We supply research laboratories with robots for bench work that takes two hands.
We need a wheeled robot with two seven-axis, torque-sensing arms and parallel hands, for dry indoor floors.

1. We expect to sell 40 robots a year. Parts and assembly should stay under 60,000 dollars each.
2. Each arm carries 3 kg anywhere in its reach. Its tool flange reaches at least 750 mm from the shoulder.
3. Each hand opens to 80 mm and grips with 70 N. It sits on an ISO 9409-1-50-4-M6 flange, so that laboratories can fit their own tools.
4. Both hands can meet over a bench 750 mm high in front of the robot.
5. The robot travels in any direction without turning first, at 1.5 m/s, and takes ramps of 1 in 20.
6. The base is at most 650 by 900 mm, and the whole robot weighs at most 180 kg.
7. It must not tip when it brakes from full speed with both arms stretched ahead and loaded.
8. It works among people under ISO 3691-4. It must notice a lying test cylinder of 200 mm diameter on every side, and have an emergency stop within reach at front and rear.
9. If power fails, a loaded hand may sink 50 mm at most. One person must then be able to free any arm joint and roll the robot away.
10. It carries two control computers that our customers already use: 19 inch, two units high, each 440 by 355 by 89 mm and 7 kg.
11. It works for three hours on a charge.
12. A laboratory technician can exchange one arm joint with hand tools. No cable runs along the outside of the arms, except a short lead at the hand.

**Design reasoning**

## What 3 kg at full stretch asks of the joints

The upper arm is 316 mm, the forearm 384 mm, and the elbow axis stands 82.5 mm aside. Stretched, they span √(316² + 82.5²) + √(384² + 82.5²) = 719 mm. The wrist adds √(88² + 107²) = 139 mm, so the flange reaches 858 mm. The grasp point, 103 mm beyond the flange, reaches 947 mm.

The load then puts 3 × 9.81 × 0.947 = 28 N m on the shoulder's pitch axis. The moving arm, estimated at 13 kg centred 0.43 m out, adds 55 N m.

| Axes | Static load, estimated | Motor × ratio × assumed efficiency | Rated / peak |
|---|---|---|---|
| A1, A2 | 83 N m at A2 | 1.25 × 100 × 0.7 = 87 N m | 87 / 110 N m |
| A3, A4 | about 50 N m | the same | 87 / 110 N m |
| A5 to A7 | about 9.5 N m at A6 | 0.25 × 80 × 0.6 = 12 N m | 12 / 35 N m |

A2 has only 4 N m to spare, so quick moves at full stretch draw on the peak.

## Main choices

| Question | Chosen | Alternative, and why it loses |
|---|---|---|
| Moving sideways | Two steered drive wheels, four castors | Mecanum wheels also need four motors, and all four must keep their load on the floor. Steering can reuse the small arm joint |
| Bench height | Fixed column, pitch axes 866 mm up | A lift adds mass and cost. From 866 mm, a 947 mm reach covers a 750 mm bench out to 940 mm |
| Shoulders | Feet on a roof, leaning outward | Upright arms sweep about 130 mm round their first axis, so their feet would need 260 mm between centres |
| Joints | Closed cartridges between cast links | Joints built into the castings save screws, but a repair then strips the arm |
| Arm brakes | Sprung bolt in a toothed wheel | A friction brake holds without lost angle, but must make its full torque from spring force |

The roof lets the feet stand 122 mm apart while the pitch axes lie 615 mm apart. Those axes are about 80 mm behind the base's front edge, so little reach is lost over the base.

## One cartridge, sixteen times

The price aim decides this. Sixteen joints use two gear and motor sizes: eight large, eight small. Two of the small ones steer the wheels, and A5 puts the small drive into the large link diameter.

Each cartridge has a frameless motor, a strain wave gear and a crossed roller bearing, which takes thrust and tilt in one row. The large torque sensor has eight spokes, 3.5 by 12 mm at the waist. At 110 N m each carries 110 / (8 × 0.0296) = 465 N, or 11 MPa in shear. The gauges read the higher bending strain beside the waist.

A large brake slips at 2 N m on the motor, which is 200 N m at the output. Two 4 mm dowels on an 84 mm circle can take that without friction: 200 / 0.084 = 2,380 N each, or 190 MPa. The hub's four, on a 33.5 mm circle, carry more: 200 / (4 × 0.01675) = 2,985 N each, or 238 MPa. All are hardened, and shear only near 1,000 MPa.

The toothed wheel has four teeth, so a motor may turn 90° before it catches. That is 0.9° at A1 to A4 and 1.1° at A6. With the arm stretched ahead, this lowers the grasp by 11 mm at A1, 10 at A2, 10 at A4 and 4 at A6, together about 35 mm. A hole in the link over each bolt admits a key that pulls it by hand.

## Cables through the axes

A 12 mm tube runs through every joint. In the arms, the harness is tied at both ends and twists over at least 120 mm between the ties. Its 5.2 mm bundle has room in the liner's 9.4 mm bore. Each arm has 15 A at 48 V, or 720 W, so its joints cannot all give full torque at full speed.

## Keeping the drive wheels on the floor

Four castors carry the chassis. Each drive wheel hangs on a sprung rocker with 170 N on the floor: 97 N of spring × 354 / 288 = 119 N, and about 50 N of its own weight.

- **Grip:** at a friction of 0.6, both tyres give 204 N. A loaded robot of 166 kg brakes at 1.2 m/s². The ramp needs 166 × 9.81 × 0.05 = 81 N.
- **Ramp foot:** with the castors trailing outward, the floor drops or rises by up to 9 mm at a drive wheel. The rocker allows 288 × sin 2° = 10 mm each way. That serves a ramp met squarely. Along the castors' diagonal the floor drops 0.05 × 846 / 4 = 11 mm at the middle, so the rocker needs more swing, still to be worked out.
- **Pivot:** it lies 68 mm above the floor, so braking changes a wheel's load by only 68 / 288 = 0.24 of the tyre force.

More spring force would brake harder, but would also lift the rear castors sooner.

The column is an 80 mm square tube with 5 mm walls. Both loaded arms ahead bend it with about 200 N m. Even at the cable holes the nominal stress stays under 10 MPa.

## The hand

One worm gear motor turns a pinion between two racks, so the fingers centre the object and hold it without current. At a pitch radius of 9 mm, 70 N on each finger needs 2 × 70 × 0.009 = 1.26 N m of the rated 1.3 N m.

## Making 40 a year

| Pieces | Material | Process | What it asks of the shape |
|---|---|---|---|
| Feet and arm links | A356 | Sand casting, milling | 4 mm walls, cores, open mouths |
| Joint housings | 6061 | Turning, drilling | Round steps, few set-ups |
| Torque sensors, output flanges | 7075 | Turning, reaming | Dowel holes reamed as a set |
| Chassis | S235, S355 | Laser cutting, bending, welding | Flat plates, plain bars |
| Torso and head covers, caps | PA12 | Nylon powder printing | Panels that fit the printer |
| Band, skirt, box | ABS | Laser cutting, hot bending or routing | Bends in one direction |

Five casting patterns serve all feet and links, because the shoulder and elbow links each appear twice in an arm. At 80 to 160 castings a year of each kind, sand moulds suit the price better than dies.

Motors, strain wave gears, bearings, hub wheels, castors, scanners, cameras, computers and the battery are bought.

## Assembly and service

Cartridges are built and tested on the bench. The chassis is welded and coated, then takes its electronics, wheels, skin and deck. Column, feet and first joints follow, then torso, head and computer box. Each arm grows outward as its harness is threaded.

Four radial screws hold a cartridge to each neighbouring link. Battery and computer slide out at the ends once the skin and the plates behind it are off. Two jack screws in the wheel arches lift the drive wheels for towing.

## Check against the brief

| Need | Verdict |
|---|---|
| 1. Price | Not costed; parts and assembly have to be priced before release. Two joint sizes, shared castings and mould-free covers serve it |
| 2. Load and reach | Reach met, 858 mm. Load to be tested: 83 of 87 N m |
| 3. Hand | Opening, 2 × 40 = 80 mm, and flange met. Grip to be tested: 72 N before friction, so closing has to draw on the motor's peak of 2.6 N m |
| 4. Bench | Met; from shoulders 615 mm apart, each grasp reaches the middle line up to √(940² − 307²) − 79 = 809 mm past the front edge, and the hands, which need room beside each other, can meet nearer in |
| 5. Travel | Directions met: each drive wheel steers 170° either way and can reverse. Speed met: 2,000°/s on a 50 mm radius is 1.75 m/s, but missed sideways with an arm out to the side, at only 0.3 m/s until that is tested. Ramp to be tested once the rockers swing further, and its top crossed only with a person at an enabling key, see 8 |
| 6. Size and mass | Width missed: the base is 590 × 810 mm over the arch lips, but castors trailing outward can widen it to 2 × (252 + 36 + 50) = 676 mm. It needs castors with at most 30 mm of trail, 243 mm from the middle, for 2 × (243 + 30 + 50) = 646 mm. Their brackets and the room to swing have to be worked out. Length met, at most 852 mm over the castors. Mass met as an estimate, 160 kg |
| 7. Tipping | To be tested. Rear castors should stay down to 1.7 m/s²; the tyres reach 1.2 |
| 8. People | On a level floor the scan, 188 mm up, passes 12 mm under the cylinder's top; a stop button sits at each end. Their reach is missed: they sit 261 mm up, and ISO 13850 recommends 0.6 to 1.7 m, so buttons at that height must be added. Missed past the top of a ramp: the floor falls 12 mm in 0.24 m, but stopping takes 1.5² / (2 × 1.2) = 0.94 m. There the robot may only be led at a crawl, 0.3 m/s at most, by a person who sees the floor ahead and holds an enabling key on one of the hands' guiding grips. These keys are wired to the safety controller, and letting go brakes the wheels. Whether laboratories can work that way has yet to be asked of the buyer. Scanning near ramps, the all-round view from two opposite corners and the stop functions are to be tested |
| 9. Power failure | Key and jacks provided; freeing a joint and rolling away are to be tried by one person. Sinking to be tested: 35 mm plus the bolt's delay |
| 10. Computers | Size and mass met: the rack on the deck is drawn for two of 440 × 355 × 89 mm and 7 kg. The buyer must still confirm that they run on 24 V and have the 48 V arm supply, brake chopper and stop and enabling lines that the wiring counts on |
| 11. Three hours | To be tested. 48 V × 30 Ah allows 480 W on average |
| 12. Joint exchange, cables | Cables met. Exchange to be tried by a technician |

These weak spots stay open:

- Braking sideways from full speed with both arms out to one side is not worked out. Until it is tested, the safety controller, not a laboratory's program, allows only 0.3 m/s sideways while an arm is out to the side. Both loaded arms shift the centre of mass by (26 × 0.43 + 6 × 0.947) / 166 = 0.102 m. That leaves 0.114 m to the castors' line, 0.216 m out, or 0.093 m on a ramp. From an estimated height of 0.42 m, the centre must rise √(0.42² + 0.093²) − 0.42 = 0.010 m before the robot tips. Stopped dead from 0.3 m/s, it rises 0.3² / (2 × 9.81) = 0.005 m at most.
- Gear cup, retainer, output flange and torque sensor are reamed together, so they are replaced as a set.
- The gear dowels need a position within 0.03 mm, which must be measured on every housing.
- Each foot sits on two round dowels 136 mm apart with 0.018 mm of play. They may bind, so the first foot is a trial; if they do, one hole must become a slot.
- The drive board's bulk capacitance needs checking under load.

The model that follows doesn't yet have the sideways limit, the castors with less trail, the higher stop buttons or the rockers with more swing. The castors and rockers hold up release, because the castors' brackets and the rockers' stops are welded into the chassis. No robot goes out among people before the higher stop buttons are fitted, the sideways limit works, letting go of the key brakes the wheels, and the manual forbids crossing a ramp's top without a person at the key.

design.py (build123d, millimetres) builds the pieces and their assembly, and ends with product, the parts list, where each made piece names the folder of its shop programs. Its other words: bodies: what moves as one, the first standing still; joins: how the copies of a body hold; joints: a tree, each at 0 in the pose drawn; stops: copies that meet at the end of a range; couples: gears, screws, belts and cables; rolls: how it runs on the floor; springs: their two ends; cables: drawn only; order: each copy with the way it comes from, and how far; show: about six seconds of the product at work; along: threaded on before the wire is fixed; yearly: how many are made in a year; spec: the ratings, loads, sizes and flows of such a product; drives: what moves each axis; tools: tool points with their payload; tolerances: datums, sizes and fits that matter, by piece. Part 1 of 5:

FILE: design.py
"""Two-arm mobile manipulator: two 7-axis torque-sensing arms with parallel hands on an omnidirectional base."""

import functools
import math
from collections import defaultdict, namedtuple
from dataclasses import dataclass, replace

from build123d import *


# ---------------------------------------------------------------- arm
SHOULDER_HEIGHT, UPPER_ARM, FOREARM, FLANGE_REACH = 333, 316, 384, 107
ELBOW_OFFSET, WRIST_OFFSET = 82.5, 88
MOUNT_X, MOUNT_Y, MOUNT_Z = 61, -235, 659  # middle of an arm's foot
LEAN_OUT, LEAN_FORWARD = 50, 15
POSE = {"right": (69, -11, 3, -98, 47, 148, 79), "left": (-49, -16, -26, -104, -15, 150, 25)}
LIMITS = ((-166, 166), (-105, 105), (-166, 166), (-176, -7), (-165, 165), (25, 265), (-175, 175))
HAND_TURN, A1_TURN = -45, 45  # A1's brake bolt points this far outward from the front, at the hole in the shoulder shell
SHOULDER_TUBE = 194  # from a pitch axis to the seam of the roll axis next to it
ELBOW_TUBE = UPPER_ARM - SHOULDER_TUBE
FOREARM_TUBE = FOREARM - ELBOW_TUBE
FOOT_HEIGHT = SHOULDER_HEIGHT - SHOULDER_TUBE
A6_SEAM, A7_SEAM = 15, 52
SEAM = 3  # a link ends this far short of its seam; the joint ring fills the gap
ARM_R, WRIST_R = 54, 44
LINK_WALL, CAP_WALL, DECK_WALL = 4, 2.5, 4
LEDGE, LEDGE_T = 2, 3  # shoulder on which a cartridge stops
LEAD_IN, EDGE = 0.5, 0.3
SLIP, PRESS, BOND = 0.04, 0.02, 0.06  # play of a spigot, interference of a press fit, play of a bonded seat
SHRINK, DOWEL_OVER = 0.05, 0.012  # interference of the wave generator on the thin hollow shaft; oversize of an m6 pin
PIN_PLAY, REAMED_OFF, REAMER_ROOM = 0.03, 0.25, 1.5  # oversize of a hole in which a pin slides; what a reamer takes out, and the room under it in a blind hole
FOOT_SIDE, FOOT_T, FOOT_BOLTS, FOOT_ROOT_R = 136, 10, 104, 58
SHOULDER_DECK, ELBOW_DECK, FOREARM_DECK, DOME_DECK, PILOT_DECK = 102, 86, 108, 40, 50  # where the caps sit
ARM_WINDOW, WRIST_WINDOW = 70, 56  # service openings under the caps
DOME_TOP, PILOT_TOP, KEYPAD_D = 52, 66, 48
SNAP_W, SNAP_T, BARB, SNAP_ANGLES, CAP_PLAY = 10, 1.5, 0.8, (60, 183, 300), 0.25  # the play outlasts sintering and paint
RIB_W, RIB_AT, RIB_TOE = 3, 7.3, 1.8  # ribs in the caps
DECK_LIP, UNDERCUT = 2.4, (1.5, 2.5)  # the lip that a cap catches under is milled on both sides: thickness; reach and height of the cut

# Control sections of a link: throat (y, z), flank (y, z), half width, fullness at the throat and at the flank.
SHOULDER_ROWS = (
    (-54, -191, 54, -191, 54, 2, 2), (-54, -175, 54, -175, 54, 2, 2), (-54, -158, 54, -158, 54, 2, 2), (-54, -135, 57, -137, 54, 2, 2),
    (-53, -110, 64, -116, 54, 2.1, 2), (-34, -91, 74, -96, 52, 2.3, 2.1), (-7, -78, 87, -76, 49, 2.5, 2.2), (14, -68, 103, -56, 48, 2.5, 2.4),
    (25, -61, 120, -31, 50, 2.4, 2.6), (26, -56, 131, 3, 53, 2.2, 2.8), (22, -54, 127, 39, 54, 2, 2.5), (18, -54, 97, 54, 54, 2, 2),
    (13, -54, 60, 54, 54, 2, 2), (8, -54, 30, 54, 54, 2, 2), (3, -54, 3, 54, 54, 2, 2))
FOREARM_ROWS = (
    (-54, -259, 54, -259, 54, 2, 2), (-54, -242, 54, -242, 54, 2, 2), (-54, -224, 54, -224, 54, 2, 2), (-54, -202, 61, -207, 54, 2, 2),
    (-47, -180, 70, -190, 52, 2.2, 2), (-18, -167, 79, -172, 46, 2.4, 2.1), (20, -158, 87, -152, 39, 2.5, 2.2), (49, -135, 94, -130, 33, 2.6, 2.4),
    (62, -105, 100, -105, 30, 2.6, 2.5), (66, -78, 107, -77, 29, 2.6, 2.6), (62, -56, 118, -47, 34, 2.5, 2.8), (52, -46, 129, -11, 43, 2.3, 3),
    (41, -44, 132, 27, 44, 2, 2.7), (33, -44, 100, 44, 44, 2, 2), (28, -44, 66, 44, 44, 2, 2), (23, -44, 40, 44, 44, 2, 2), (18, -44, 18, 44, 44, 2, 2))
# The same in space: throat (x, y, z), flank (x, y, z), half width as a vector, fullness.
ELBOW_ROWS = (
    ((-82.5, -54, -119), (-82.5, 54, -119), (54, 0, 0), 2, 2), ((-82.5, -54, -105), (-82.5, 54, -105), (54, 0, 0), 2, 2),
    ((-82.5, -54, -89), (-82.5, 54, -90), (54, 0, 0), 2, 2), ((-84, -55, -66), (-80, 56, -76), (54, 0, -5), 2, 2),
    ((-81, -48, -46), (-71, 61, -63), (51, 0, -12), 2.2, 2.1), ((-67, -25, -39), (-54, 71, -52), (41, 0, -17), 2.3, 2.2),
    ((-53, -1, -39), (-38, 86, -40), (32, 0, -24), 2.3, 2.4), ((-44, 13, -40), (-22, 102, -22), (33, 0, -32), 2.3, 2.6),
    ((-40, 16, -40), (2, 113, 2), (38, 0, -38), 2.1, 2.8), ((-38.2, 15, -38.2), (27, 111, 27), (38.2, 0, -38.2), 2, 2.5),
    ((-38.2, 12, -38.2), (38.2, 84, 38.2), (38.2, 0, -38.2), 2, 2), ((-38.2, 9, -38.2), (38.2, 54, 38.2), (38.2, 0, -38.2), 2, 2),
    ((-38.2, 6, -38.2), (38.2, 28, 38.2), (38.2, 0, -38.2), 2, 2), ((-38.2, 3, -38.2), (38.2, 3, 38.2), (38.2, 0, -38.2), 2, 2))
KNEE_TRIM = {4: (-2.5, 0, 0), 5: (-5.5, 0, 0), 6: (-6, 0, 4.5), 7: (0, 0, 3.5)}  # the core is narrower where the sections lie askew
ELBOW_CORE_ROWS = tuple((a, b, tuple(Vector(side) + KNEE_TRIM.get(k, (0, 0, 0))), n, m) for k, (a, b, side, n, m) in enumerate(ELBOW_ROWS))
BRIDGE_ROWS = (
    ((4, -35, 13), (4, 35, 13), (0, 0, 23), 4, 4), ((24, -35, 13), (24, 35, 13), (0, 0, 23), 4, 4), ((44, -34, 13), (44, 36, 13), (0, 0, 23), 4, 4),
    ((64, -33, 11), (64, 42, 11), (0, 0, 25), 4, 4), ((84, -32, 8), (84, 45, 8), (0, 0, 28), 4, 4))

# ---------------------------------------------------------------- joint cartridges
ROLLER_W, ROLLER_RING = 8, 8  # crossed roller bearing: width, and height of both rings
BALL_BORE, BALL_OD, BALL_W = 17, 26, 5  # bearing 6803
REAR_BORE, REAR_OD, REAR_W, REAR_SHOULDER, REAR_LIP, REAR_LIP_T = 25, 32, 4, 27, 28, 1  # bearing 6705
WAVE, WAVE_GAP, WAVE_BITE = (28.6, 31.6, 0.3), 1, 0.2  # the spring washer behind its sliding outer ring: bore, diameter and sheet; its room; how much higher it is drawn
REAR_AT = REAR_LIP_T + WAVE_GAP
LIP_OD, LIP_W = 23, 3
TUBE_OD, TUBE_ID, TUBE_WAY, SHAFT_BORE, SHAFT_END, SHAFT_SHOULDER = 12, 10, 12.5, 13, 15.5, 19.5
TUBE_NOSE, LINER_ID, LINER_OD, LINER_PROUD = 8, 9.4, 10.1, 0.5  # the tube stands so far over the sensor's hub; its PTFE liner sits tight and covers both mouths
STEADY_OD, STEADY_W = 18, 4  # sealed bearing 6701 between rotor shaft and cable tube
OUTER_RETAINER_T, INNER_RETAINER_T, FLANGE_RISE, SENSOR_HUB_T = 3, 4, 4, 5
CUP_SEAT, RETAINER_SEAT, SENSOR_SEAT, CENTRED = 2, 4, 2.5, 0.02  # lengths of the pilots that centre flexspline, inner retainer and torque sensor; their play
NIP, SHIM_T = 0.04, 0.2  # the hub screws spring the inner retainer by this much onto the bearing's ring, over a shim that is picked to the ring's measured width
RING_PROUD = 0.2  # the outer ring, sold up to 0.12 under its width, stands over its seat, so that the retainer always bears on it
HUB_PIN_L, HUB_PIN_EDGE, GEAR_PIN_L, PIN_TIGHT = 26, 3.25, 12, 0.01  # dowels that carry the joint's torque through the hub and into the housing; their seats are reamed so much under size
PIN_SLOT, PIN_POSITION = 0.6, 0.03  # a dowel's slot in the circular spline is so much longer than wide; the position zone of its seat in the housing, from the bore
CUP_LENGTH, CUP_BOSS_T, CLAMP_T, REGISTER = 26, 5, 6, 2
GEAR_HUB, GEAR_HUB_H = 24, 6
PLATE_T, PLATE_BOSS, MOTOR_FLANGE_T, MOTOR_WALL, MOTOR_BACK_T = 4, 7, 6, 3, 6
STAR_OD, STAR_ROOT, STAR_T, STAR_TEETH, STAR_GAP, STAR_SEAT, STAR_BORE = 35, 30, 3, 4, 0.5, 22, 23.5
BOARD_D, BOARD_HOLE, BOARD_T, BOARD_PCD, CARRIER_H, CARRIER_BORE, CARRIER_RING, CARRIER_POST = 62, 14, 1.6, 44, 8, 38, 2, 6.4
BOARD_SCREWS = (60, 180, 300)
SCALE_D, SCALE_T, SCALE_SEAT, SCALE_CUP, SCALE_HUB = 29, 1.5, 21, 1.5, (20, 4)  # nonius magnet discs with 32 pole pairs, one on each side of the board
READER_AT, READER_H, READER_GAP = 11.25, 0.9, 0.4  # radius and height of the chip that reads a disc, and the air between them
SCALE_RISE = READER_H + READER_GAP
TUBE_PROUD = SCALE_RISE + SCALE_T + SCALE_HUB[1]  # over the board
FOIL, FOIL_ANGLE, FOIL_TERMINAL = (3, 3, 0.3), 20, (3, 4, 0.4)  # a gauge, and how far round the window it lies from the spoke's waist
# The brake's 50 ohm coil gets the full bus for 30 ms, 1000 ampere-turns that pull 2 N at full stroke against the spring's 0.6, and is then held at 1 W
SOLENOID, SOLENOID_AT, SOLENOID_R, SOLENOID_PLAY = (13, 14, 11), 25, 2.5, 0.1
SOLENOID_EAR, SOLENOID_EAR_D, SOLENOID_EAR_T = (20.5, 9.5), 5.5, 1.5
BOLT_D, BOLT_L, BOLT_DROP, BOLT_CLEAR, BOLT_STROKE, ARMATURE = 3, 18.5, 2, 0.5, 2.5, (6, 8.5, 14.5)  # the armature's diameter, and its ends from the bolt's tail
BRAKE_SLOT = SOLENOID[2] / 2 - BOLT_DROP  # the solenoid lies so deep in the motor housing, in a slot that also leads the unlock key to the bolt
LEAD_HOLE, LEAD_ANGLE, SIDE_LEAD_ANGLE, SIDE_LEAD_Z = 5, 140, 102, 9  # a large motor's leads leave through its back; a small one's through its side, away from the star wheel
UNLOCK_D, UNLOCK_KEY, UNLOCK_KNOB = 5.5, (5, 130), (16, 11)  # hole in a link over each brake bolt; the key's rod; its knob and the depth of its bore
PHASE_PITCH, BUS_PITCH = 3, 5  # Micro-Fit 3.0 motor plug, 10.5 A; XT30 bus plug, 15 A and 30 A peak
PHASE_PINS_Y, BUS_PINS_Y, PEG_AHEAD, PEG_HOLE, BUS_HOLE = -6, -9, 4.32, 3, 1.9
# On the board: radius, angle
SOCKETS = {"bus in": (22, 105), "signal in": (20, 155), "motor": (22, 210), "winding": (26, 272), "keypad": (27.5, 288), "brake": (26.5, 326), "gauge": (21, 330), "signal out": (22.5, 0),
           "hand out": (28.5, 20), "minus out": (26.5, 32), "plus out": (26, 43)}
# The wires that leave a board end in crimped pins, which pass the hollow shaft one by one; their sizes key them. Piece, pin, and the hole of its spring socket
CONTACTS = {"plus out": ("Plus contact", 2, 3), "minus out": ("Minus contact", 2.5, 3.5), "hand out": ("Hand contact", 1, 2)}
CONTACT_UNDER, CONTACT_OVER = 3, 4
PLUGS = {"bus in": (-11, 13, 10.2, 5.2), "motor": (-7, 11.5, 12.6, 7.4)}  # mated, they lie flat along the board's rim: from, to, width, height
SMALL_PLUG = (5, 1.5)  # reach and height of the wires of a signal plug that lies
BUS_WIRE, BUS_SIGNALS = 1.9, 2.6  # 1.5 mm2 in FEP; six cores for CAN and both enabling channels
# The harness is tied at both ends of the hollow shaft, to a saddle on the board and to an anchor on the tube, and twists only between the two
BUNDLE, TIE, TIE_HEAD, TONGUE, TONGUE_LIP = 5.2, (2.5, 1), (5, 3.6, 4.7), (4, 2), 1
SADDLE_R, SADDLE_FOOT, SADDLE_TIE = (15, 18), 4, (13, 11.5)  # the tie's place: from the axis, and over the board
ANCHOR_OD, ANCHOR_SEAT, ANCHOR_TIE = 14.5, 3.5, 3.5
ANCHOR_X = (LINER_ID - BUNDLE) / 2  # its tongue stands outside the bore, and draws the bundle so far aside
CABLE_NOTCH = (16, 47, 160)  # in the elbow's deck: width, reach, angle


@dataclass(frozen=True)
class Cartridge:
    """One size of joint. z = 0 is the seam between two links, and the output faces +z."""
    frame: str  # names the pieces that meet the links
    size: int  # of the gear; names the other pieces
    link_r: float
    spigot: float
    depth: float  # of the spigot in each link, from the seam
    radial: float  # thread of the screws through the links
    radial_z: float
    angles: tuple
    windows: tuple  # of the torque sensor: count, diameter, radius
    face: float  # front of the output bearing
    roller_bore: float
    counts: tuple  # screws in the retainer, through the gear and through the hub
    pitch_d: float
    gear_od: float
    gear_w: float
    gear_pcd: float
    gear_screw: tuple
    boss: float
    hub_pcd: float
    hub_screw: float
    stator: tuple  # diameter, stack, end winding, bore
    rotor_bore: float
    ratio: int
    rating: tuple  # rated and peak N m, degrees a second

    roller_od = property(lambda c: c.roller_bore + 2 * ROLLER_RING)
    register = property(lambda c: c.roller_od - 6)
    cup_top = property(lambda c: c.face - ROLLER_W - INNER_RETAINER_T + CUP_SEAT)
    gear_top = property(lambda c: c.cup_top - CUP_LENGTH)
    plate_top = property(lambda c: c.gear_top - c.gear_w - REGISTER)
    rotor_top = property(lambda c: c.plate_top - PLATE_BOSS - c.stator[2] / 2)
    rotor_end = property(lambda c: c.rotor_top - c.stator[1] - 4)
    back = property(lambda c: c.rotor_end - 4 - MOTOR_BACK_T)
    sensor_z = property(lambda c: c.face + FLANGE_RISE)
    hub_top = property(lambda c: c.sensor_z + SENSOR_SEAT + SENSOR_HUB_T)
    retainer_pilot = property(lambda c: c.roller_bore - 8)
    shim = property(lambda c: (c.retainer_pilot, c.roller_bore + 5))
    shaft_end = property(lambda c: c.back - CARRIER_H + SCALE_RISE + SCALE_T)
    tube_end = property(lambda c: c.back - CARRIER_H - BOARD_T - TUBE_PROUD)
    tube_top = property(lambda c: c.hub_top + TUBE_NOSE)
    pin = property(lambda c: c.gear_screw[0])
    winding_r = property(lambda c: c.stator[0] / 2 - 5)


LARGE = Cartridge(frame="large", size=25, link_r=ARM_R, spigot=98, depth=26, radial=5, radial_z=20, angles=(45, 135, 225, 315), windows=(8, 21, 32), face=10,
                  roller_bore=60, counts=(12, 8, 8), pitch_d=63.5, gear_od=92, gear_w=10, gear_pcd=84, gear_screw=(4, 30), boss=40, hub_pcd=30, hub_screw=6,
                  stator=(70, 18, 5, 51), rotor_bore=40, ratio=100, rating=(87, 110, 150))  # the board limits the motor to 10.5 A
SMALL = Cartridge(frame="small", size=17, link_r=WRIST_R, spigot=78, depth=20, radial=4, radial_z=15, angles=(60, 120, 240, 300), windows=(8, 16, 23), face=6,
                  roller_bore=40, counts=(6, 4, 6), pitch_d=43.2, gear_od=70, gear_w=7, gear_pcd=63, gear_screw=(3, 25), boss=27, hub_pcd=19.5, hub_screw=4,
                  stator=(50, 8, 4, 35), rotor_bore=26, ratio=80, rating=(12, 35, 180))
WIDE = replace(SMALL, frame="forearm", link_r=ARM_R, spigot=LARGE.spigot, depth=LARGE.depth, radial=LARGE.radial, radial_z=LARGE.radial_z, angles=LARGE.angles,
               windows=(*LARGE.windows[:2], 29.5), face=LARGE.face)

# ---------------------------------------------------------------- tool flange (ISO 9409-1-50-4-M6) and hand; z = 0 on the flange's face
ISO_PCD, ISO_PILOT, ISO_BORE, ISO_PIN = 50, 63, 31.5, 6
FLANGE_LENGTH, FLANGE_R, FLANGE_WAIST_R, FLANGE_STEPS = FLANGE_REACH - A7_SEAM, 43, 37, (-31, -10)
GRIP_Z, GRIP_REACH, GRIP_W, GRIP_H, GRIP_KEY_AT, GRIP_KEY = -18, 92, 30, 25, 69, (28, 15)
HAND_ROWS = tuple(((0, -half, z), (0, half, z), (thick, 0, 0), 5, 5) for z, half, thick in (
    (6, 93, 26), (9, 98, 30), (16, 100, 32), (30, 101, 31), (46, 102, 29), (60, 103, 28), (67, 102, 27), (70, 98, 23)))
HAND_TOP, HAND_FACE, HAND_WALL, GROOVE, GROOVE_X, GROOVE_Z = 6, 70, 2.5, (140, 13), 28, 24
NICK, NICK_X, NICK_Y = (1.5, 9), 29.5, 22  # two nicks run from the groove towards the fingers
COUPLING_T, FRAME_W, FRAME_T, POST_IN, POST_OUT, RAIL_PLATE_Z, RAIL_PLATE_T = 9, 34, 5, 72, 86, 39, 4
RAIL_X, RAIL_Y, RAIL, CARRIAGE, CARRIAGE_AT = 10, 48, (9, 82, 6.5), (20, 39.9, 10), 28  # miniature rail 9 with the long carriage
RAIL_Z = RAIL_PLATE_Z + RAIL_PLATE_T
RACK_Z, RACK_T, RACK_BACK, RACK_TAIL = RAIL_Z + CARRIAGE[2], 6, 17, -47
MODULE, PINION_TEETH, PINION_HUB, MOTOR_SHAFT = 1, 18, 14, 6
PINION_R = MODULE * PINION_TEETH / 2
STROKE, GRASP, FINGER_W, PAD_T = 40, 103, 18, 4
FINGER_Z = RACK_Z + RACK_T + 1
FINGER_OUTLINE = ((13, 60), (46, 60), (46, 64), (27, 64), (25, 74), (13, 94), (11, 112), (4, 112), (4, 92), (13, 74))

# ---------------------------------------------------------------- base
BASE_W, BASE_L, BASE_R, SKIN_T = 580, 800, 55, 4
DECK_TOP, DECK_T, DECK_ROUND = 352, 8, 6
BAND_Z, SKIRT_TOP, FLOOR_Z = 201, 181, 26  # the scanners sweep through the slot between skirt and band
FLOOR_T, WEB_T, TOP_T, BULKHEAD_Y, BAY_X = 5, 3, 6, 204, 155
POST_T, POST_SPINE, LINTEL_W, BEARER, BEARER_X = 8, 24, 12, (20, 25), 57  # posts and bars of the frame
FRAME_X, FRAME_Y = BASE_W / 2 - SKIN_T, BASE_L / 2 - SKIN_T
FLOOR_TOP, DECK_Z = FLOOR_Z + FLOOR_T, DECK_TOP - DECK_T
TOP_Z = DECK_Z - TOP_T
NOTCH, SCAN_GAP = (101, 64, 230), (223, 270, 238)  # half widths and height; x, y and height
ARCH_X, ARCH_Y, ARCH_TOP, ARCH_R, LIP_WIDE, LIP_OUT = 158, 209, 122, 70, 8, 5
SLOT_X, SLOT_Z, SLOT, CONTACT_Z, CONTACT, LAMP_Z = 102, 113, (18, 122), 59, (78, 20), 221
BEZEL_W, BEZEL_Z, BEZEL_R, BEZEL_DISH = 36, 42, 10, 2.5  # the channel round each camera's slot
LAMP_PLATE_TOP, POST_SCREW_Z = 252, (60, 168, 211, 242)
STOP_X, STOP_Z, STOP_WINDOW, STOP_DEPTH = 224, 261, (201, 42, 40), 35  # the window: its first x, its height, degrees round the corner
BUTTON_THREAD, BUTTON_HOLE = 22, 22.3  # IEC 60947-5-1
SWITCH_Z, SWITCH_WINDOW, SWITCH_X, RELEASE_AT, KEY_AT, CUP_WALL = 290, (204, 56), -68, (30, 9), (-38, -18), 3  # the recess at the rear; places in it
SWITCH_BODY, SWITCH_NECK, RELEASE_DEPTH = (48, 48, 44), 14, 24
GLAND, GLAND_STEM, GLAND_H, GLAND_FLATS = 20, 9, 26, 24  # M20 x 1.5; without its split insert it passes a cable's plugs
CASTOR_X, CASTOR_Y, CASTOR_H, CASTOR_TRAIL, WHEEL_R, HEADING, BRACKET_T = 252, 340, 128, 36, 50, 40, 6
CASTOR_STEM = 25
DRIVE_X, DRIVE_Y, STEER_Z, STEER_RANGE = -178, -110, 173, 170
ROCKER_Z, ROCKER_W, ROCKER_T, ROCKER_H, ROCKER_ARM, ROCKER_NOSE, ROCKER_SWING = 200, 124, 4, 44, 288, 88, 2
PIVOT_Z, PIVOT_EYE, ROCKER_SLOPE = 68, 14, 30  # the pivot lies near axle height, so that driving and braking hardly change a wheel's load
PIVOT_D, BUSH_OD, BUSH_FLANGE, PIVOT_L, CLIP_AT, CLIP_T = 12, 18, 3, 150, 70.5, 1.2
SPRING_AT, SPRING_OD, SPRING_WIRE, SPRING_FITTED, SPRING_FREE, SPRING_COILS = 66, 28, 2.5, 60, 85, 6  # 170 N on each drive wheel, so that it skids before a castor lifts
JACK_Z, JACK_THREAD, JACK_L, JACK_GAP, JACK_BLOCK, HEEL = 42, 8, 35, 2.5, (24, 8), (10, 6)  # a screw that lifts a drive wheel for towing, its block, and the rocker's heel
COLLAR_OD, COLLAR_PCD, FORK_T, FORK_W, FORK_X = 112, 100, 6, 64, 40
LEAD_CLIP, LEAD_CLIP_X = (7, 15, 5.5), 18  # holds the hub motor's leads under the fork
SCANNER_X, SCANNER_Y = 240, 350  # in the slot, the frame stays inside the rectangle between the two scanners' axes
SCANNER_SIDE, SCANNER_CASE, SCANNER_HEAD = 70, 63, 35  # it hangs head down, and the beam leaves at the middle of the head
SCAN_Z, HANGER_T, HANGER_W = 188, 4, 36  # the beam passes under the top of a lying test piece of 200 (ISO 3691-4); the scanner's bracket
SCANNER_TOP = SCAN_Z + SCANNER_HEAD / 2 + SCANNER_CASE
# Bought units on the floor: width, length and height; places
UNITS = {"Battery": ((236, 140, 230), [(0, 283)]), "Computer": ((170, 88, 70), [(0, -326)]), "Wheel drive": ((130, 56, 35), [(0, -140)]), "Safety controller": ((110, 56, 60), [(0, -78)]),
         "Converter": ((130, 56, 40), [(0, -16)]), "Ethernet switch": ((110, 56, 30), [(0, 46)]), "Contactor": ((50, 46, 60), [(-45, 162), (-45, 105)]),
         "Fuse holder": ((50, 46, 30), [(48, 162)]), "Branch fuses": ((50, 46, 30), [(48, 105)])}
EAR, EAR_T, FASCIA_EAR_T = 16, 3, 2.5
BOX_W, BOX_L, BOX_Y, BOX_H, BOX_R, BOX_T, LID_T, LID_ROUND = 530, 405, 167.5, 223, 35, 3, 10, 8
CONTROLLER, RACK_EARS, CONTROLLER_Y, CHEEK_T, CHEEK_H = (440, 355, 89), 483, 185, 2, 200  # 19 inch, 2 units (IEC 60297)
CONTROLLER_Z = (8, 101)
PANEL, PANEL_T, PANEL_Z, POWER_AT = (200, 78), 2, 42, (192, 130)

# ---------------------------------------------------------------- column, torso and head
COLUMN_Y, COLUMN, COLUMN_WALL, COLUMN_PLATE_T = -228, 80, 5, 8
GABLE_AT, GABLE_DROP, SLAB_T, SHOULDER_SIDE = 30, 62, 12, 144
CARRIER_T, CARRIER_W, SHELF_Z = 6, 116, 810  # chest plate and spine
PEDESTAL, PEDESTAL_R, TORSO_WALL, SHELL_GAP = (160, 126), 40, 3, 0.6
CHEST_Y, CHEST_Z, CHEST_PITCH = -336, 688, 46
WAIST_Z = 586  # a seam under the chest keeps both panels within the printer's room
BACK_Y, HATCH_TOP = -120, 680
SHOULDER_SEAM = ((172, 460), (70, 860))  # x, z
RIM_AT = 149  # the shoulder shell ends this far from the arm's foot
SHELL_HOLE, SHELL_TOP_HOLE = 8, (113, -286, 815)  # two in each shoulder shell: the lower leads to A1's brake bolt, the upper lets warm air out
TORSO_ROWS = (
    ((135, -274, 800), (212, -274, 707), (12, 58, 10), 2, 2), ((120, -262, 807), (219, -262, 668), (13, 72, 10), 2.4, 2.2),
    ((102, -247, 811), (214, -247, 610), (10, 88, 8), 3, 2.4), ((80, -235, 812), (183, -235, 546), (6, 103, 4), 3.7, 2.5),
    ((54, -230, 813), (135, -230, 498), (2, 112, 1), 4.7, 2.35), ((27, -228, 814), (74, -228, 452), (0, 115, 0), 5, 2.05), ((0, -228, 814), (0, -228, 430), (0, 115, 0), 5.2, 1.9))
COLLAR_ROWS, COLLAR_RIM = ((780, 136, 82), (855, 84, 66)), ((-330, 810), (-130, 852))  # z and half axes; y, z
COLLAR_Y, COLLAR_OPENING = -222, (70, 52)
NECK_Y, NECK, NECK_WALL, NECK_FOOT, DISC_T, NECK_CAP_T = -215, (75, 50), 3, (108, 66, 12), 3, 5
HEAD_Y, HEAD_Z, HEAD_TILT, HEAD_H, HEAD_PLATE_T, HOOD_WALL = -272, 1028, 30, 46, 4, 5
HEAD_OUTLINE = ((94, 0), (104, 48), (80, 98), (40, 130))  # one side
HEAD_SCREWS = [(x, y) for x in (-23, 23) for y in (44, 84)]
CAMERA = (175, 32, 40)

# ---------------------------------------------------------------- screws; all that go into metal without a lock nut are set with threadlocker
PITCH = {2.5: 0.45, 3: 0.5, 4: 0.7, 5: 0.8, 6: 1, 8: 1.25, 12: 1.75, 16: 1.5, 20: 1.5, 22: 1.5}
CLEAR = {2.5: 2.9, 3: 3.4, 4: 4.5, 5: 5.5, 6: 6.6, 8: 9, 12: 13}
CAP_HEAD = {2.5: 4.5, 3: 5.5, 4: 7, 5: 8.5, 6: 10, 8: 13}
KEY = {2.5: 2, 3: 2.5, 4: 3, 5: 4, 6: 5, 8: 6}
LOW_KEY = {3: 2, 4: 2.5, 5: 3, 6: 4}
SUNK_HEAD, SUNK_BY = 2.24, 0.4  # ISO 10642 head in diameters; how far it lies under a round face


# ================================================================ features
Drilling = namedtuple("Drilling", "at along d depth kind sink", defaults=("drill", 0))  # kind: drill, ream, matched (reamed together with its mates), pin (reamed blind), tap, blind (tapped) or flat (counterbore)
UP, DOWN = (0, 0, 1), (0, 0, -1)
ON_FLOOR = (Align.CENTER, Align.CENTER, Align.MIN)


def polar(r, angle, z=0):
    return Vector(r * math.cos(math.radians(angle)), r * math.sin(math.radians(angle)), z)


def circle_of(pcd, count, z=0, start=0):
    return [polar(pcd / 2, start + 360 * k / count, z) for k in range(count)]


def corners(x, y, z=0):
    return [Vector(i * x, k * y, z) for i in (-1, 1) for k in (-1, 1)]


def drilled(points, along, d, depth, kind="drill", sink=0):
    return [Drilling(Vector(p), Vector(along), d, depth, kind, sink) for p in points]


def cleared(points, along, thread, depth, sunk=False):
    return drilled(points, along, CLEAR[thread], depth, sink=SUNK_HEAD * thread * sunk)


def carried(place, holes):
    return [h._replace(at=point(place, h.at), along=way(place, h.along)) for h in holes]


def point(place, p):
    return (place * Pos(Vector(p))).position


def way(place, v):
    return point(place, v) - place.position


def outline(points, plane=Plane.XY):
    return Face(Wire.make_polygon([plane.from_local_coords(tuple(p)) for p in points]))


def cutters(holes):
    """What drill, tap and countersink take out."""
    out = []
    for h in holes:
        r, over = h.d / 2, 1
        side = [(h.sink / 2 + over, -over), (r, h.sink / 2 - r)] if h.sink else [(r, -over)]
        if h.kind in ("blind", "pin"):
            core, deep = ((h.d - PITCH[h.d]) / 2, h.depth + 3 * PITCH[h.d]) if h.kind == "blind" else ((h.d - REAMED_OFF) / 2, h.depth + REAMER_ROOM)
            side += [(r, h.depth), (core, h.depth), (core, deep), (0, deep + 0.6 * core)]
        else:
            side += [(r, h.depth), (0, h.depth)]
        out.append(Plane(h.at, z_dir=h.along).location * Solid.revolve(outline([(0, -over), *side], Plane.XZ), 360, Axis.Z))
    return out


def stepped(top, steps, inside=False):
    """One side of a turned piece, (r, z) from the top down, from steps of (diameter, where it ends). Every outer corner has a lead-in."""
    points, z = [], top
    for d, end in steps:
        points, z = points + [(d / 2, z), (d / 2, end)], end
    out, sign = [], -1 if inside else 1
    for k, (r, z) in enumerate(points):
        beside = k + (1 if k % 2 else -1)
        drop = sign * (r - points[beside][0]) if 0 <= beside < len(points) else 1
        size = LEAD_IN if r > 15 else EDGE
        pair = [(r - sign * size, z), (r, z + (size if k % 2 else -size))]
        out += pair[::-1 if k % 2 else 1] if drop > size else [(r, z)]
    return out


def turned(top, outer, inner):
    return stepped(top, outer), stepped(top, inner, inside=True)


def half_section(profile):
    return outline(profile[0] + profile[1][::-1], Plane.XZ)


def ring_section(bore, od, z0, z1):
    return outline([(bore / 2, z0), (od / 2, z0), (od / 2, z1), (bore / 2, z1)], Plane.XZ)


def rod(d, z0, z1, place=Location(), bore=0):
    return place * Solid.revolve(ring_section(bore, d, z0, z1), 360, Axis.Z)


Fold = namedtuple("Fold", "plane path t r")  # bent sheet: the middle of its thickness on a plane, thickness, inside radius


def fold_section(fold, offset=0):
    """The edge of a bent sheet."""
    path, sides = [Vector(p) for p in fold.path], []
    runs = [(b - a).normalized() for a, b in zip(path, path[1:])]
    left = [Vector(-v.Y, v.X) for v in runs]
    for off in (fold.t / 2, -fold.t / 2):
        edges, last = [], path[0] + left[0] * off
        for k, corner in enumerate(path[1:-1]):
            turn, mid = math.copysign(1, runs[k].cross(runs[k + 1]).Z), fold.r + fold.t / 2
            centre = corner - runs[k] * mid * math.tan(math.radians(runs[k].get_angle(runs[k + 1])) / 2) + left[k] * turn * mid
            arc = [centre + n * (off - turn * mid) for n in (left[k], (left[k] + left[k + 1]).normalized(), left[k + 1])]
            edges, last = edges + [Edge.make_line(last, arc[0]), Edge.make_three_point_arc(*arc)], arc[2]
        sides += edges + [Edge.make_line(last, path[-1] + left[-1] * off)]
    ends = [Edge.make_line(p + n * fold.t / 2, p - n * fold.t / 2) for p, n in ((path[0], left[0]), (path[-1], left[-1]))]
    return fold.plane.offset(offset).location * Face(Wire(sides + ends))


def hollowed(rows, wall):
    """The sections of the room behind a wall."""
    out = []
    for i, (throat, flank, side, *full) in enumerate(rows):
        before, after, moved = rows[max(i - 1, 0)], rows[min(i + 1, len(rows) - 1)], []
        square = (flank - throat).cross(side).normalized()
        for pick, across, inward in ((lambda r: r[0], side, flank - throat), (lambda r: r[1], side, throat - flank), (lambda r: (r[0] + r[1]) / 2 + r[2], flank - throat, -side),
                                     (lambda r: (r[0] + r[1]) / 2 - r[2], flank - throat, side)):
            legs = [v.normalized() for v in (pick(rows[i]) - pick(before), pick(after) - pick(rows[i])) if v.length]
            normal = sum(legs, Vector()).cross(across).normalized()
            lean = normal.dot(inward.normalized())
            in_plane = len(legs) == 1 or len(moved) > 1
            moved.append(inward.normalized() * wall / abs(lean) if in_plane else normal * math.copysign(3 * wall / (2 + legs[0].dot(legs[1])), lean))
        out.append((throat + moved[0], flank + moved[1], side + (moved[2] - moved[3]) / 2, *full))
    return out


@functools.cache
def lofted(rows, wall=0):
    """The smooth body of a link or shell, a cubic B-spline over its control sections; with a wall, the room inside it."""
    rows = [(Vector(a), Vector(b), Vector(side), n, m) for a, b, side, n, m in rows]
    net = []
    for throat, flank, side, *full in hollowed(rows, wall) if wall else rows:
        middle, out = (throat + flank) / 2, (flank - throat) / 2
        a, b = ((8 * 0.5 ** (1 / n) - 4) / 3 for n in full)
        net.append([middle + out * u + side * v for u, v in ((-1, 0), (-1, a), (-a, 1), (0, 1), (b, 1), (1, b), (1, 0), (1, -b), (b, -1), (0, -1), (-a, -1), (-1, -a), (-1, 0))])
    blend = lambda *terms: [sum((ring[k] * w for ring, w in terms), Vector()) for k in range(13)]
    knots = [net[0], *(blend((a, 1 / 6), (b, 2 / 3), (c, 1 / 6)) for a, b, c in zip(net, net[1:], net[2:])), net[-1]]
    spans = [(knots[i], blend((a, 2 / 3), (b, 1 / 3)), blend((a, 1 / 3), (b, 2 / 3)), knots[i + 1]) for i, (a, b) in enumerate(zip(net, net[1:]))]
    skin = [Face.make_bezier_surface([ring[k:k + 4] for ring in span]) for span in spans for k in (0, 3, 6, 9)]
    ends = [Face(Wire([Edge.make_bezier(*ring[k:k + 4]) for k in (0, 3, 6, 9)])) for ring in (net[0], net[-1])]
    return Solid(Shell(skin + ends))


def spatial(rows):
    return tuple(((0, a, b), (0, c, d), (half, 0, 0), n, m) for a, b, c, d, half, n, m in rows)


# ================================================================ links and caps
def radial_holes(c, r, d, depth, kind="drill", sink=0, side=1):
    return [Drilling(polar(r, a, side * c.radial_z), polar(-1, a), d, depth, kind, sink) for a in c.angles]


def link_holes(c, r=None):
    """Countersunk holes round a link's mouth; z runs into the link."""
    r = r or c.link_r
    return radial_holes(c, r, CLEAR[c.radial], r - c.spigot / 2 + 1, sink=SUNK_HEAD * c.radial + 2 * SUNK_BY)


def facing(origin, z_dir, x_dir=(1, 0, 0)):
    return Plane(origin, x_dir, z_dir).location


# Mouths (seam, with z into the link; cartridge) and decks (top face, with z out of the link; opening); brake bolts (mouth, angle in it)
Link = namedtuple("Link", "mouths decks bolts")
SHOULDER = Link([(facing((0, 0, -SHOULDER_TUBE), UP), LARGE), (facing((0, 0, 0), (0, 1, 0)), LARGE)], [(facing((0, SHOULDER_DECK, 0), (0, 1, 0), UP), ARM_WINDOW)],
                [(0, -90), (1, -90)])
ELBOW = Link([(facing((-ELBOW_OFFSET, 0, -ELBOW_TUBE), UP), LARGE), (facing((0, 0, 0), (0, 1, 0), (1, 0, 1)), LARGE)], [(facing((0, ELBOW_DECK, 0), (0, 1, 0), (1, 0, 1)), ARM_WINDOW)],
             [(1, 0)])
FOREARM_LINK = Link([(facing((0, 0, -FOREARM_TUBE), UP), WIDE), (facing((0, A6_SEAM, 0), (0, 1, 0), UP), SMALL)], [(facing((0, FOREARM_DECK, 0), (0, 1, 0), UP), WRIST_WINDOW)],
                    [(0, -90), (1, 0)])
WRIST = Link([(facing((0, 0, -A6_SEAM), UP), SMALL), (facing((WRIST_OFFSET, -A7_SEAM, 0), (0, 1, 0)), SMALL)],
             [(facing((0, 0, DOME_DECK), UP), WRIST_WINDOW), (facing((WRIST_OFFSET, PILOT_DECK, 0), (0, 1, 0)), WRIST_WINDOW)], [(1, 0)])
FOOT = Link([(facing((0, 0, FOOT_HEIGHT), DOWN, polar(1, A1_TURN)), LARGE)], [], [(0, 0), (0, 2 * A1_TURN)])


def unlock_holes(link):
    """The unlock key goes in here, is screwed onto the brake bolt's tail and pulls it."""
    holes = []
    for k, angle in link.bolts:
        place, c = link.mouths[k]
        r = FOOT_ROOT_R if link is FOOT else c.link_r
        holes += carried(place, [Drilling(polar(r, angle, BOLT_DROP - c.back), polar(-1, angle), UNLOCK_D, r - BOARD_D / 2)])
    return holes


def mouth_holes(link):
    return [h for place, c in link.mouths for h in carried(place, link_holes(c))] + unlock_holes(link)


def cored(link, room):
    """The room in a link, less the bands in its mouths and the decks under its caps."""
    bands = [rod(2 * c.link_r + 3, 0, c.depth + LEDGE_T, place, c.spigot - 2 * LEDGE) for place, c in link.mouths]
    return room.cut(*bands).cut(*(rod(deck_span(link, d), -DECK_WALL, 60, place) for place, d in link.decks))


def deck_span(link, window):
    return 2 * WRIST_R - LINK_WALL if link is WRIST else 4 * window


def link_casting(link, body, room):
    with BuildPart() as casting:
        add(body)
        if link is not WRIST:
            add([rod(deck_span(link, d), 0, 60, place) for place, d in link.decks], mode=Mode.SUBTRACT)
        add(cored(link, room), mode=Mode.SUBTRACT)
        add([rod(d, -DECK_WALL - 0.5, 1, place) for place, d in link.decks] + [mouth_bore(*m) for m in link.mouths], mode=Mode.SUBTRACT)
        add([rod(d + 2 * UNDERCUT[0], -DECK_LIP - UNDERCUT[1], -DECK_LIP, place) for place, d in link.decks], mode=Mode.SUBTRACT)
        add(cutters(mouth_holes(link)), mode=Mode.SUBTRACT)
        if link is ELBOW:
            wide, reach, angle = CABLE_NOTCH
            with BuildSketch(Plane(link.decks[0][0])):
                SlotCenterPoint(polar(ARM_WINDOW / 2, angle), polar(reach - wide / 2, angle), wide)
            extrude(amount=-DECK_WALL - 0.5, mode=Mode.SUBTRACT)
    return casting.part


def mouth_bore(place, c):
    r = c.spigot / 2
    return place * Solid.revolve(outline([(0, SEAM - 1), (r + LEAD_IN + 1, SEAM - 1), (r, SEAM + LEAD_IN), (r, c.depth), (0, c.depth)], Plane.XZ), 360, Axis.Z)


def make_shoulder_link():
    return link_casting(SHOULDER, lofted(spatial(SHOULDER_ROWS)), lofted(spatial(SHOULDER_ROWS), LINK_WALL))


def make_elbow_link():
    return link_casting(ELBOW, lofted(ELBOW_ROWS), lofted(ELBOW_CORE_ROWS, LINK_WALL))


def make_forearm_link():
    return link_casting(FOREARM_LINK, lofted(spatial(FOREARM_ROWS)), lofted(spatial(FOREARM_ROWS), LINK_WALL))


DOME_R = WRIST_R - 1  # the A6 barrel has draft


def wrist_body(wall=0):
    """Two barrels on skew axes and the bridge between them."""
    low = SEAM - A6_SEAM
    barrel = outline([(0, low), (WRIST_R - 0.3 - wall, low), (WRIST_R - wall, 0), (DOME_R - wall, DOME_DECK - wall), (0, DOME_DECK - wall)], Plane.XZ)
    other = rod(2 * (WRIST_R - 0.2 - wall), SEAM, A7_SEAM + PILOT_DECK - wall, WRIST.mouths[1][0])
    return lofted(BRIDGE_ROWS, wall).fuse(Solid.revolve(Rot(0, 0, 180) * barrel, 360, Axis.Z)).fuse(other)


def make_wrist_link():
    return link_casting(WRIST, wrist_body(), wrist_body(LINK_WALL))


FOOT_HOLES = cleared(corners(FOOT_BOLTS / 2, FOOT_BOLTS / 2, FOOT_T), DOWN, 8, FOOT_T)
FOOT_SEATS = drilled(corners(FOOT_BOLTS / 2, FOOT_BOLTS / 2, FOOT_T + 2), DOWN, 16, 2, "flat")
FOOT_PINS = drilled([(60, 32, 0), (-60, -32, 0)], UP, ISO_PIN, FOOT_T + 2, "ream")
FOOT_PIN_HOLES = [h._replace(d=ISO_PIN + PIN_PLAY) for h in FOOT_PINS]
FOOT_TOP = FOOT_HEIGHT - SEAM
FOOT_CORE = ((FOOT_ROOT_R - LINK_WALL, 0), (ARM_R - LINK_WALL + 1, 84), (LARGE.spigot / 2 - LEDGE, 94), (LARGE.spigot / 2 - LEDGE, FOOT_TOP))
FOOT_SHELL_HOLES = [Drilling(polar(ARM_R + 1, a, 104), polar(-1, a), 4, 9, "tap") for a in (45, 135, -45, -135)]


def foot_body():
    with BuildPart() as body:
        with BuildSketch():
            RectangleRounded(FOOT_SIDE, FOOT_SIDE, 16)
        extrude(amount=FOOT_T + 2, taper=2)
        Cone(FOOT_ROOT_R, ARM_R, FOOT_TOP, align=ON_FLOOR)
    return body.part


def make_foot():
    with BuildPart() as foot:
        add(foot_body())
        revolve(outline([(0, 0), *FOOT_CORE, (0, FOOT_TOP)], Plane.XZ), mode=Mode.SUBTRACT)
        add(mouth_bore(*FOOT.mouths[0]), mode=Mode.SUBTRACT)
        add(cutters(FOOT_SEATS + FOOT_HOLES + FOOT_PIN_HOLES + FOOT_SHELL_HOLES + mouth_holes(FOOT)), mode=Mode.SUBTRACT)
    return foot.part


def sectors(section, r, wide, offsets=(0,)):
    """Strips of this section, so wide at the radius r, at or beside each finger's place."""
    return [Solid.revolve(Rot(0, 0, a + math.degrees((s - wide / 2) / r)) * outline(section, Plane.XZ), math.degrees(wide / r), Axis.Z) for a in SNAP_ANGLES for s in offsets]


def snap_fingers(window, top):
    """Springy fingers that pass through a deck's opening and catch under its lip, on a ramp that lets go when the cap is prised off."""
    r, tip, catch = window / 2 - CAP_PLAY, window / 2 + BARB, -DECK_LIP - BARB - CAP_PLAY
    return sectors([(r - SNAP_T, top), (r - SNAP_T, catch - 2.8), (r - 0.5, catch - 2.8), (tip, catch - 0.3), (tip, catch), (r, catch + tip - r), (r, top)], r, SNAP_W)


def cap_ribs(window, top, reach=0):
    """A stiff rib on each side of a finger; its toe centres the cap in the opening and takes a push from the side."""
    r = window / 2 - CAP_PLAY
    section = [(r - SNAP_T, top), (r - SNAP_T, -RIB_TOE), (r + reach - LEAD_IN, -RIB_TOE), (r + reach, LEAD_IN - RIB_TOE), (r + reach, top)]
    return sectors(section, r, RIB_W, (-RIB_AT, RIB_AT))


def link_cap(link, rows):
    """The end of a barrel, cut from the link's own skin; it stands on z = 0."""
    deck, window = link.decks[0]
    with BuildPart() as cap:
        add(deck.inverse() * lofted(rows))
        Cylinder(2 * window, 60, align=ON_FLOOR, mode=Mode.INTERSECT)
        add((deck.inverse() * lofted(rows, CAP_WALL)).cut(*snap_fingers(window, 50), *cap_ribs(window, 50, window)), mode=Mode.SUBTRACT)
        add(snap_fingers(window, 1) + cap_ribs(window, 1))
    return cap.part


def make_shoulder_cap():
    return link_cap(SHOULDER, spatial(SHOULDER_ROWS))


def make_elbow_cap():
    return link_cap(ELBOW, ELBOW_ROWS)


def make_forearm_cap():
    return link_cap(FOREARM_LINK, spatial(FOREARM_ROWS))


def round_cap(r, high, edge, opening=0):
    with BuildPart() as cap:
        Cylinder(r, high, align=ON_FLOOR)
        fillet(cap.edges().sort_by(Axis.Z)[-1], edge)
        with BuildPart(mode=Mode.SUBTRACT) as room:
            Cylinder(r - CAP_WALL, high - CAP_WALL, align=ON_FLOOR)
            fillet(room.edges().sort_by(Axis.Z)[-1], edge - CAP_WALL)
            add(cap_ribs(WRIST_WINDOW, high, r), mode=Mode.SUBTRACT)
        add(snap_fingers(WRIST_WINDOW, high - 1) + cap_ribs(WRIST_WINDOW, 1))
        if opening:
            Hole(opening / 2)
    return cap.part


def make_wrist_cap():
    return round_cap(DOME_R, DOME_TOP - DOME_DECK, 11)


def make_pilot_cap():
    return round_cap(WRIST_R - 0.2, PILOT_TOP - PILOT_DECK, 12, KEYPAD_D + 0.2)


def joint_ring(c):
    with BuildPart() as ring:
        revolve(half_section(turned(SEAM - 0.6, [(2 * c.link_r - 0.4, -SEAM)], [(c.spigot + 0.3, -SEAM)])))
    return ring.part


def make_large_joint_ring():
    return joint_ring(LARGE)


def make_small_joint_ring():
    return joint_ring(SMALL)


# ================================================================ joint cartridge
def gear_housing_profile(c):
    """Here and on the output flange, the bearing's ring is set in retaining compound and clamped by a retainer."""
    tail = [(c.gear_od + 2, c.gear_top)] if c.gear_top < -c.depth else []
    return turned(c.face - RING_PROUD, [(c.roller_od + 20, SEAM), (c.spigot - SLIP, -c.depth), *tail], [(c.roller_od + CENTRED, c.face - ROLLER_W), (c.register, c.gear_top)])


def retainer_points(c, z):
    return circle_of(c.roller_od + 10, c.counts[0], z)


def gear_points(c, z):
    return circle_of(c.gear_pcd, c.counts[1], z, 180 / c.counts[1])


def gear_pin_holes(c):
    return drilled(circle_of(c.gear_pcd, 2, c.gear_top), UP, c.pin - PIN_TIGHT, GEAR_PIN_L / 2, "pin")


def gear_housing_holes(c):
    r = (c.spigot - SLIP) / 2
    return (drilled(retainer_points(c, c.face - RING_PROUD), DOWN, 3, 6, "blind") + drilled(gear_points(c, c.gear_top), UP, c.gear_screw[0], 2 * c.gear_screw[0] + 1.2, "blind")
            + gear_pin_holes(c) + radial_holes(c, r, c.radial, 9, "blind", side=-1))


def output_flange_profile(c):
    """Its boss centres the torque sensor, and its recess the inner retainer."""
    ring = c.face - ROLLER_W
    return turned(c.sensor_z + SENSOR_SEAT, [(c.boss - CENTRED, c.face + 2), (c.roller_bore + 6, c.face), (c.roller_bore - CENTRED, ring + EDGE)],
                  [(TUBE_OD + BOND, ring + RETAINER_SEAT + NIP), (c.retainer_pilot, ring + EDGE)])


def inner_retainer_profile(c):
    """Measured from the bearing's ring, which it clamps; its recess centres the flexspline."""
    return turned(RETAINER_SEAT, [(c.retainer_pilot - CENTRED, -SHIM_T), (c.roller_bore + 6, -INNER_RETAINER_T)], [(TUBE_WAY, CUP_SEAT - INNER_RETAINER_T), (c.boss, -INNER_RETAINER_T)])


def hub_holes(c, z, depth):
    return cleared(circle_of(c.hub_pcd, c.counts[2], z), DOWN, c.hub_screw, depth)

def hub_pin_holes(c, z, depth, play=PIN_PLAY):
    """Between the screws; the pins are tight in the output flange and slide in the other pieces, whose holes are opened after the hub is reamed as one."""
    return drilled(circle_of(c.boss - 2 * HUB_PIN_EDGE, c.counts[2] // 2, z, 180 / c.counts[2]), DOWN, c.pin + play, depth, "matched")


def hub_ream_pass(c):
    """From inside the cup, through flexspline, inner retainer, output flange and torque sensor, clamped on their pilots. They are then numbered, marked for their angle and kept as a set."""
    low = c.cup_top - CUP_BOSS_T
    return [h._replace(along=-h.along) for h in hub_pin_holes(c, low, c.hub_top - low, play=-PIN_TIGHT)]


def output_flange_holes(c):
    through = c.sensor_z + SENSOR_SEAT, SENSOR_SEAT + FLANGE_RISE + ROLLER_W - RETAINER_SEAT
    return hub_holes(c, *through) + hub_pin_holes(c, *through, play=-PIN_TIGHT)


def inner_retainer_holes(c):
    through = RETAINER_SEAT, RETAINER_SEAT + INNER_RETAINER_T - CUP_SEAT
    return hub_holes(c, *through) + hub_pin_holes(c, *through)


def torque_sensor_profile(c):
    return turned(c.depth, [(c.spigot - SLIP, c.sensor_z)], [(c.boss + 0.5, c.hub_top), (TUBE_WAY, c.sensor_z + SENSOR_SEAT), (c.boss, c.sensor_z)])


def torque_sensor_holes(c):
    """The windows leave thin spokes. A link's screws go into their roots, or where the rim is small, through it."""
    count, d, r = c.windows
    radials = radial_holes(c, (c.spigot - SLIP) / 2, c.radial, *((11, "tap") if c is SMALL else (8.5, "blind")))
    hub = hub_holes(c, c.hub_top, SENSOR_HUB_T) + hub_pin_holes(c, c.hub_top, SENSOR_HUB_T)
    return drilled(circle_of(2 * r, count, c.depth, 180 / count), DOWN, d, c.depth - c.sensor_z, "ream") + hub + radials


def foil_places(c):
    """One full bridge: both flanks of two opposed spokes, at half their height. Torque bends both spokes the same way round, while tilt and thrust from any side cancel."""
    count, _, r = c.windows
    return [Rot(0, 0, spoke) * Pos(polar(r, s * 180 / count, (c.sensor_z + c.depth) / 2)) * Rot(0, 0, -s * (90 + FOIL_ANGLE)) for spoke in (0, 180) for s in (-1, 1)]


def clamp_ring_profile(c):
    return turned(0, [(c.boss, -CLAMP_T)], [(TUBE_WAY, -CLAMP_T)])


def clamp_ring_holes(c):
    return drilled(circle_of(c.hub_pcd, c.counts[2]), DOWN, c.hub_screw, CLAMP_T, "tap")


def bearing_plate_profile(c):
    return turned(REGISTER - 0.5, [(c.register - SLIP, 0), (c.gear_od, -PLATE_T), (c.stator[0], -PLATE_T - 1.5), (BALL_OD + 6, -PLATE_BOSS)],
                  [(LIP_OD, BALL_W - PLATE_BOSS), (BALL_OD + CENTRED, -PLATE_BOSS)])


def bearing_plate_holes(c):
    return cleared(gear_points(c, 0), DOWN, c.gear_screw[0], PLATE_T)


def motor_housing_profile(c):
    """Like the bearing plate and the rotor shaft, measured from the plate's face on the gear."""
    back, seat = c.back - c.plate_top, c.rotor_end + 2 - c.plate_top
    return turned(-PLATE_T, [(c.gear_od, -PLATE_T - MOTOR_FLANGE_T), (c.stator[0] + 2 * MOTOR_WALL, back)],
                  [(c.stator[0] + BOND, seat), (c.stator[0] - 2, back + MOTOR_BACK_T), (REAR_OD + CENTRED, back + REAR_LIP_T), (REAR_LIP, back)])


def board_points(z):
    return [polar(BOARD_PCD / 2, a, z) for a in BOARD_SCREWS]


def solenoid_points(z):
    return [Vector(SOLENOID_EAR[0], s * SOLENOID_EAR[1], z) for s in (-1, 1)]


def motor_housing_holes(c):
    back = c.back - c.plate_top
    if c is LARGE:
        leads = drilled([polar(c.winding_r, LEAD_ANGLE, back)], UP, LEAD_HOLE, MOTOR_BACK_T)
    else:
        leads = drilled([polar(c.stator[0] / 2 + MOTOR_WALL, SIDE_LEAD_ANGLE, back + SIDE_LEAD_Z)], polar(-1, SIDE_LEAD_ANGLE), LEAD_HOLE, 2 * MOTOR_WALL, sink=LEAD_HOLE + 2)
    return cleared(gear_points(c, -PLATE_T), DOWN, c.gear_screw[0], MOTOR_FLANGE_T) + drilled(board_points(back) + solenoid_points(back), UP, 2.5, MOTOR_BACK_T, "tap") + leads


def brake_slot(c):
    """Its plan, from the solenoid's nose out past the housing's rim."""
    with BuildSketch() as slot:
        with Locations((SOLENOID_AT - SOLENOID[0] / 2 - SOLENOID_PLAY, 0)):
            RectangleRounded(c.gear_od / 3, SOLENOID[1] + 2 * SOLENOID_PLAY, SOLENOID_R, align=(Align.MIN, Align.CENTER))
    return slot.sketch


def motor_housing(c):
    with BuildPart() as housing:
        revolve(half_section(motor_housing_profile(c)))
        extrude(Pos(0, 0, c.back - c.plate_top) * brake_slot(c), BRAKE_SLOT, mode=Mode.SUBTRACT)
        add(cutters(motor_housing_holes(c)), mode=Mode.SUBTRACT)
    return housing.part


def rotor_shaft_profile(c):
    """Its tail carries the rear bearing, the star wheel and the motor's encoder, each on a seat of its own, and holds the cable tube's bearing."""
    top, end, back, tail = c.gear_w + REGISTER - 0.5 + GEAR_HUB_H, c.rotor_end - c.plate_top, c.back - c.plate_top, c.shaft_end - c.plate_top
    floor = tail + EDGE + STEADY_W
    return (stepped(top, [(SHAFT_END + SHRINK, REGISTER + 0.5), (BALL_BORE + PRESS / 2, -PLATE_BOSS), (SHAFT_SHOULDER, c.rotor_top - c.plate_top), (c.rotor_bore - BOND, end),
                          (c.rotor_bore + 3, end - 1.5), (REAR_SHOULDER, back + REAR_AT + REAR_W), (REAR_BORE + PRESS / 2, back - STAR_GAP), (STAR_SEAT, tail + SCALE_CUP), (SCALE_SEAT - SLIP, tail)]),
            [(SHAFT_BORE / 2, top), (SHAFT_BORE / 2, floor), (STEADY_OD / 2, floor), *stepped(floor, [(STEADY_OD, tail)], inside=True)[2:]])


def turned_piece(profile, holes=()):
    with BuildPart() as piece:
        revolve(half_section(profile))
        if holes:
            add(cutters(holes), mode=Mode.SUBTRACT)
    return piece.part


def outer_retainer_holes(c):
    return cleared(retainer_points(c, OUTER_RETAINER_T), DOWN, 3, OUTER_RETAINER_T, sunk=True)


def outer_retainer(c):
    with BuildPart() as ring:
        Cylinder(c.roller_od / 2 + 10, OUTER_RETAINER_T, align=ON_FLOOR)
        Hole(c.register / 2)
        add(cutters(outer_retainer_holes(c)), mode=Mode.SUBTRACT)
    return ring.part


def cable_tube_profile(c):
    """Precision tube 12 h9 x 1; its mouths are chamfered for the cables."""
    return turned(c.tube_top, [(TUBE_OD - CENTRED, c.tube_end)], [(TUBE_ID, c.tube_end)])


def tube_liner(c):
    return ring_piece(LINER_ID, LINER_OD, c.tube_end - LINER_PROUD, c.tube_top)


def make_cable_anchor():
    """A cap on the tube's output end, with a tongue for the tie."""
    root, top = ANCHOR_TIE - TIE[0], ANCHOR_TIE + TIE[0]
    with BuildPart() as anchor:
        revolve(ring_section(LINER_ID, ANCHOR_OD, -ANCHOR_SEAT, root))
        Cylinder((TUBE_OD + CAP_PLAY) / 2, ANCHOR_SEAT, align=(Align.CENTER, Align.CENTER, Align.MAX), mode=Mode.SUBTRACT)
        with BuildSketch(Plane.XZ):
            with Locations((LINER_ID / 2, top)):
                Rectangle(TONGUE[1], top, align=(Align.MIN, Align.MAX))
                Rectangle(TONGUE[1] + TONGUE_LIP, TONGUE_LIP, align=(Align.MIN, Align.MAX))
        extrude(amount=TONGUE[0] / 2, both=True)
    return anchor.part


def make_cable_saddle():
    """An arch round the encoder ring, under two of the board's screws; its tongue reaches in over the ring."""
    (inner, outer), top, tip = SADDLE_R, SADDLE_TIE[1] - BUNDLE / 2, SADDLE_TIE[0] - TIE[0] / 2 - TONGUE_LIP
    with BuildPart() as saddle:
        revolve(Rot(0, 0, -BOARD_SCREWS[0]) * ring_section(2 * inner, 2 * outer, SADDLE_FOOT - 1, top), revolution_arc=2 * BOARD_SCREWS[0])
        with BuildSketch():
            with PolarLocations(BOARD_PCD / 2, 2, -BOARD_SCREWS[0], 4 * BOARD_SCREWS[0]):
                Rectangle(BOARD_PCD / 2 - inner - 0.5, CARRIER_POST, align=(Align.MAX, Align.CENTER))
                Circle(CARRIER_POST / 2)
                Circle(CLEAR[2.5] / 2, mode=Mode.SUBTRACT)
        extrude(amount=SADDLE_FOOT)
        with BuildSketch(Plane.XZ):
            with Locations((tip, top)):
                Rectangle(inner + 1 - tip, TONGUE[1], align=(Align.MIN, Align.MAX))
                Rectangle(TONGUE_LIP, TONGUE[1] + TONGUE_LIP, align=(Align.MIN, Align.MAX))
        extrude(amount=TONGUE[0] / 2, both=True)
    return saddle.part


def make_cable_tie():
    """Closed round the bundle, whose axis is z, and a tongue on its +x side."""
    (wide, t), r = TIE, BUNDLE / 2
    with BuildPart() as tie:
        with BuildSketch():
            for grown, mode in ((t, Mode.ADD), (0, Mode.SUBTRACT)):
                Circle(r + grown, mode=mode)
                Rectangle(r + TONGUE[1] + grown, TONGUE[0] + 2 * grown, align=(Align.MIN, Align.CENTER), mode=mode)
        extrude(amount=wide / 2, both=True)
        with Locations((-t / 2, -r - t / 2)):
            Box(*TIE_HEAD, align=(Align.CENTER, Align.MAX, Align.CENTER))
    return tie.part


def make_wave_washer():
    bore, od, t = WAVE
    swing = (WAVE_GAP + WAVE_BITE - t) / 2
    rims = [Edge.make_spline([polar(d / 2, a, swing * (1 + math.cos(math.radians(3 * a)))) for a in range(0, 360, 10)], periodic=True) for d in (bore, od)]
    with BuildPart() as washer:
        extrude(Face.make_surface_from_curves(*rims), t, dir=UP)
    return washer.part
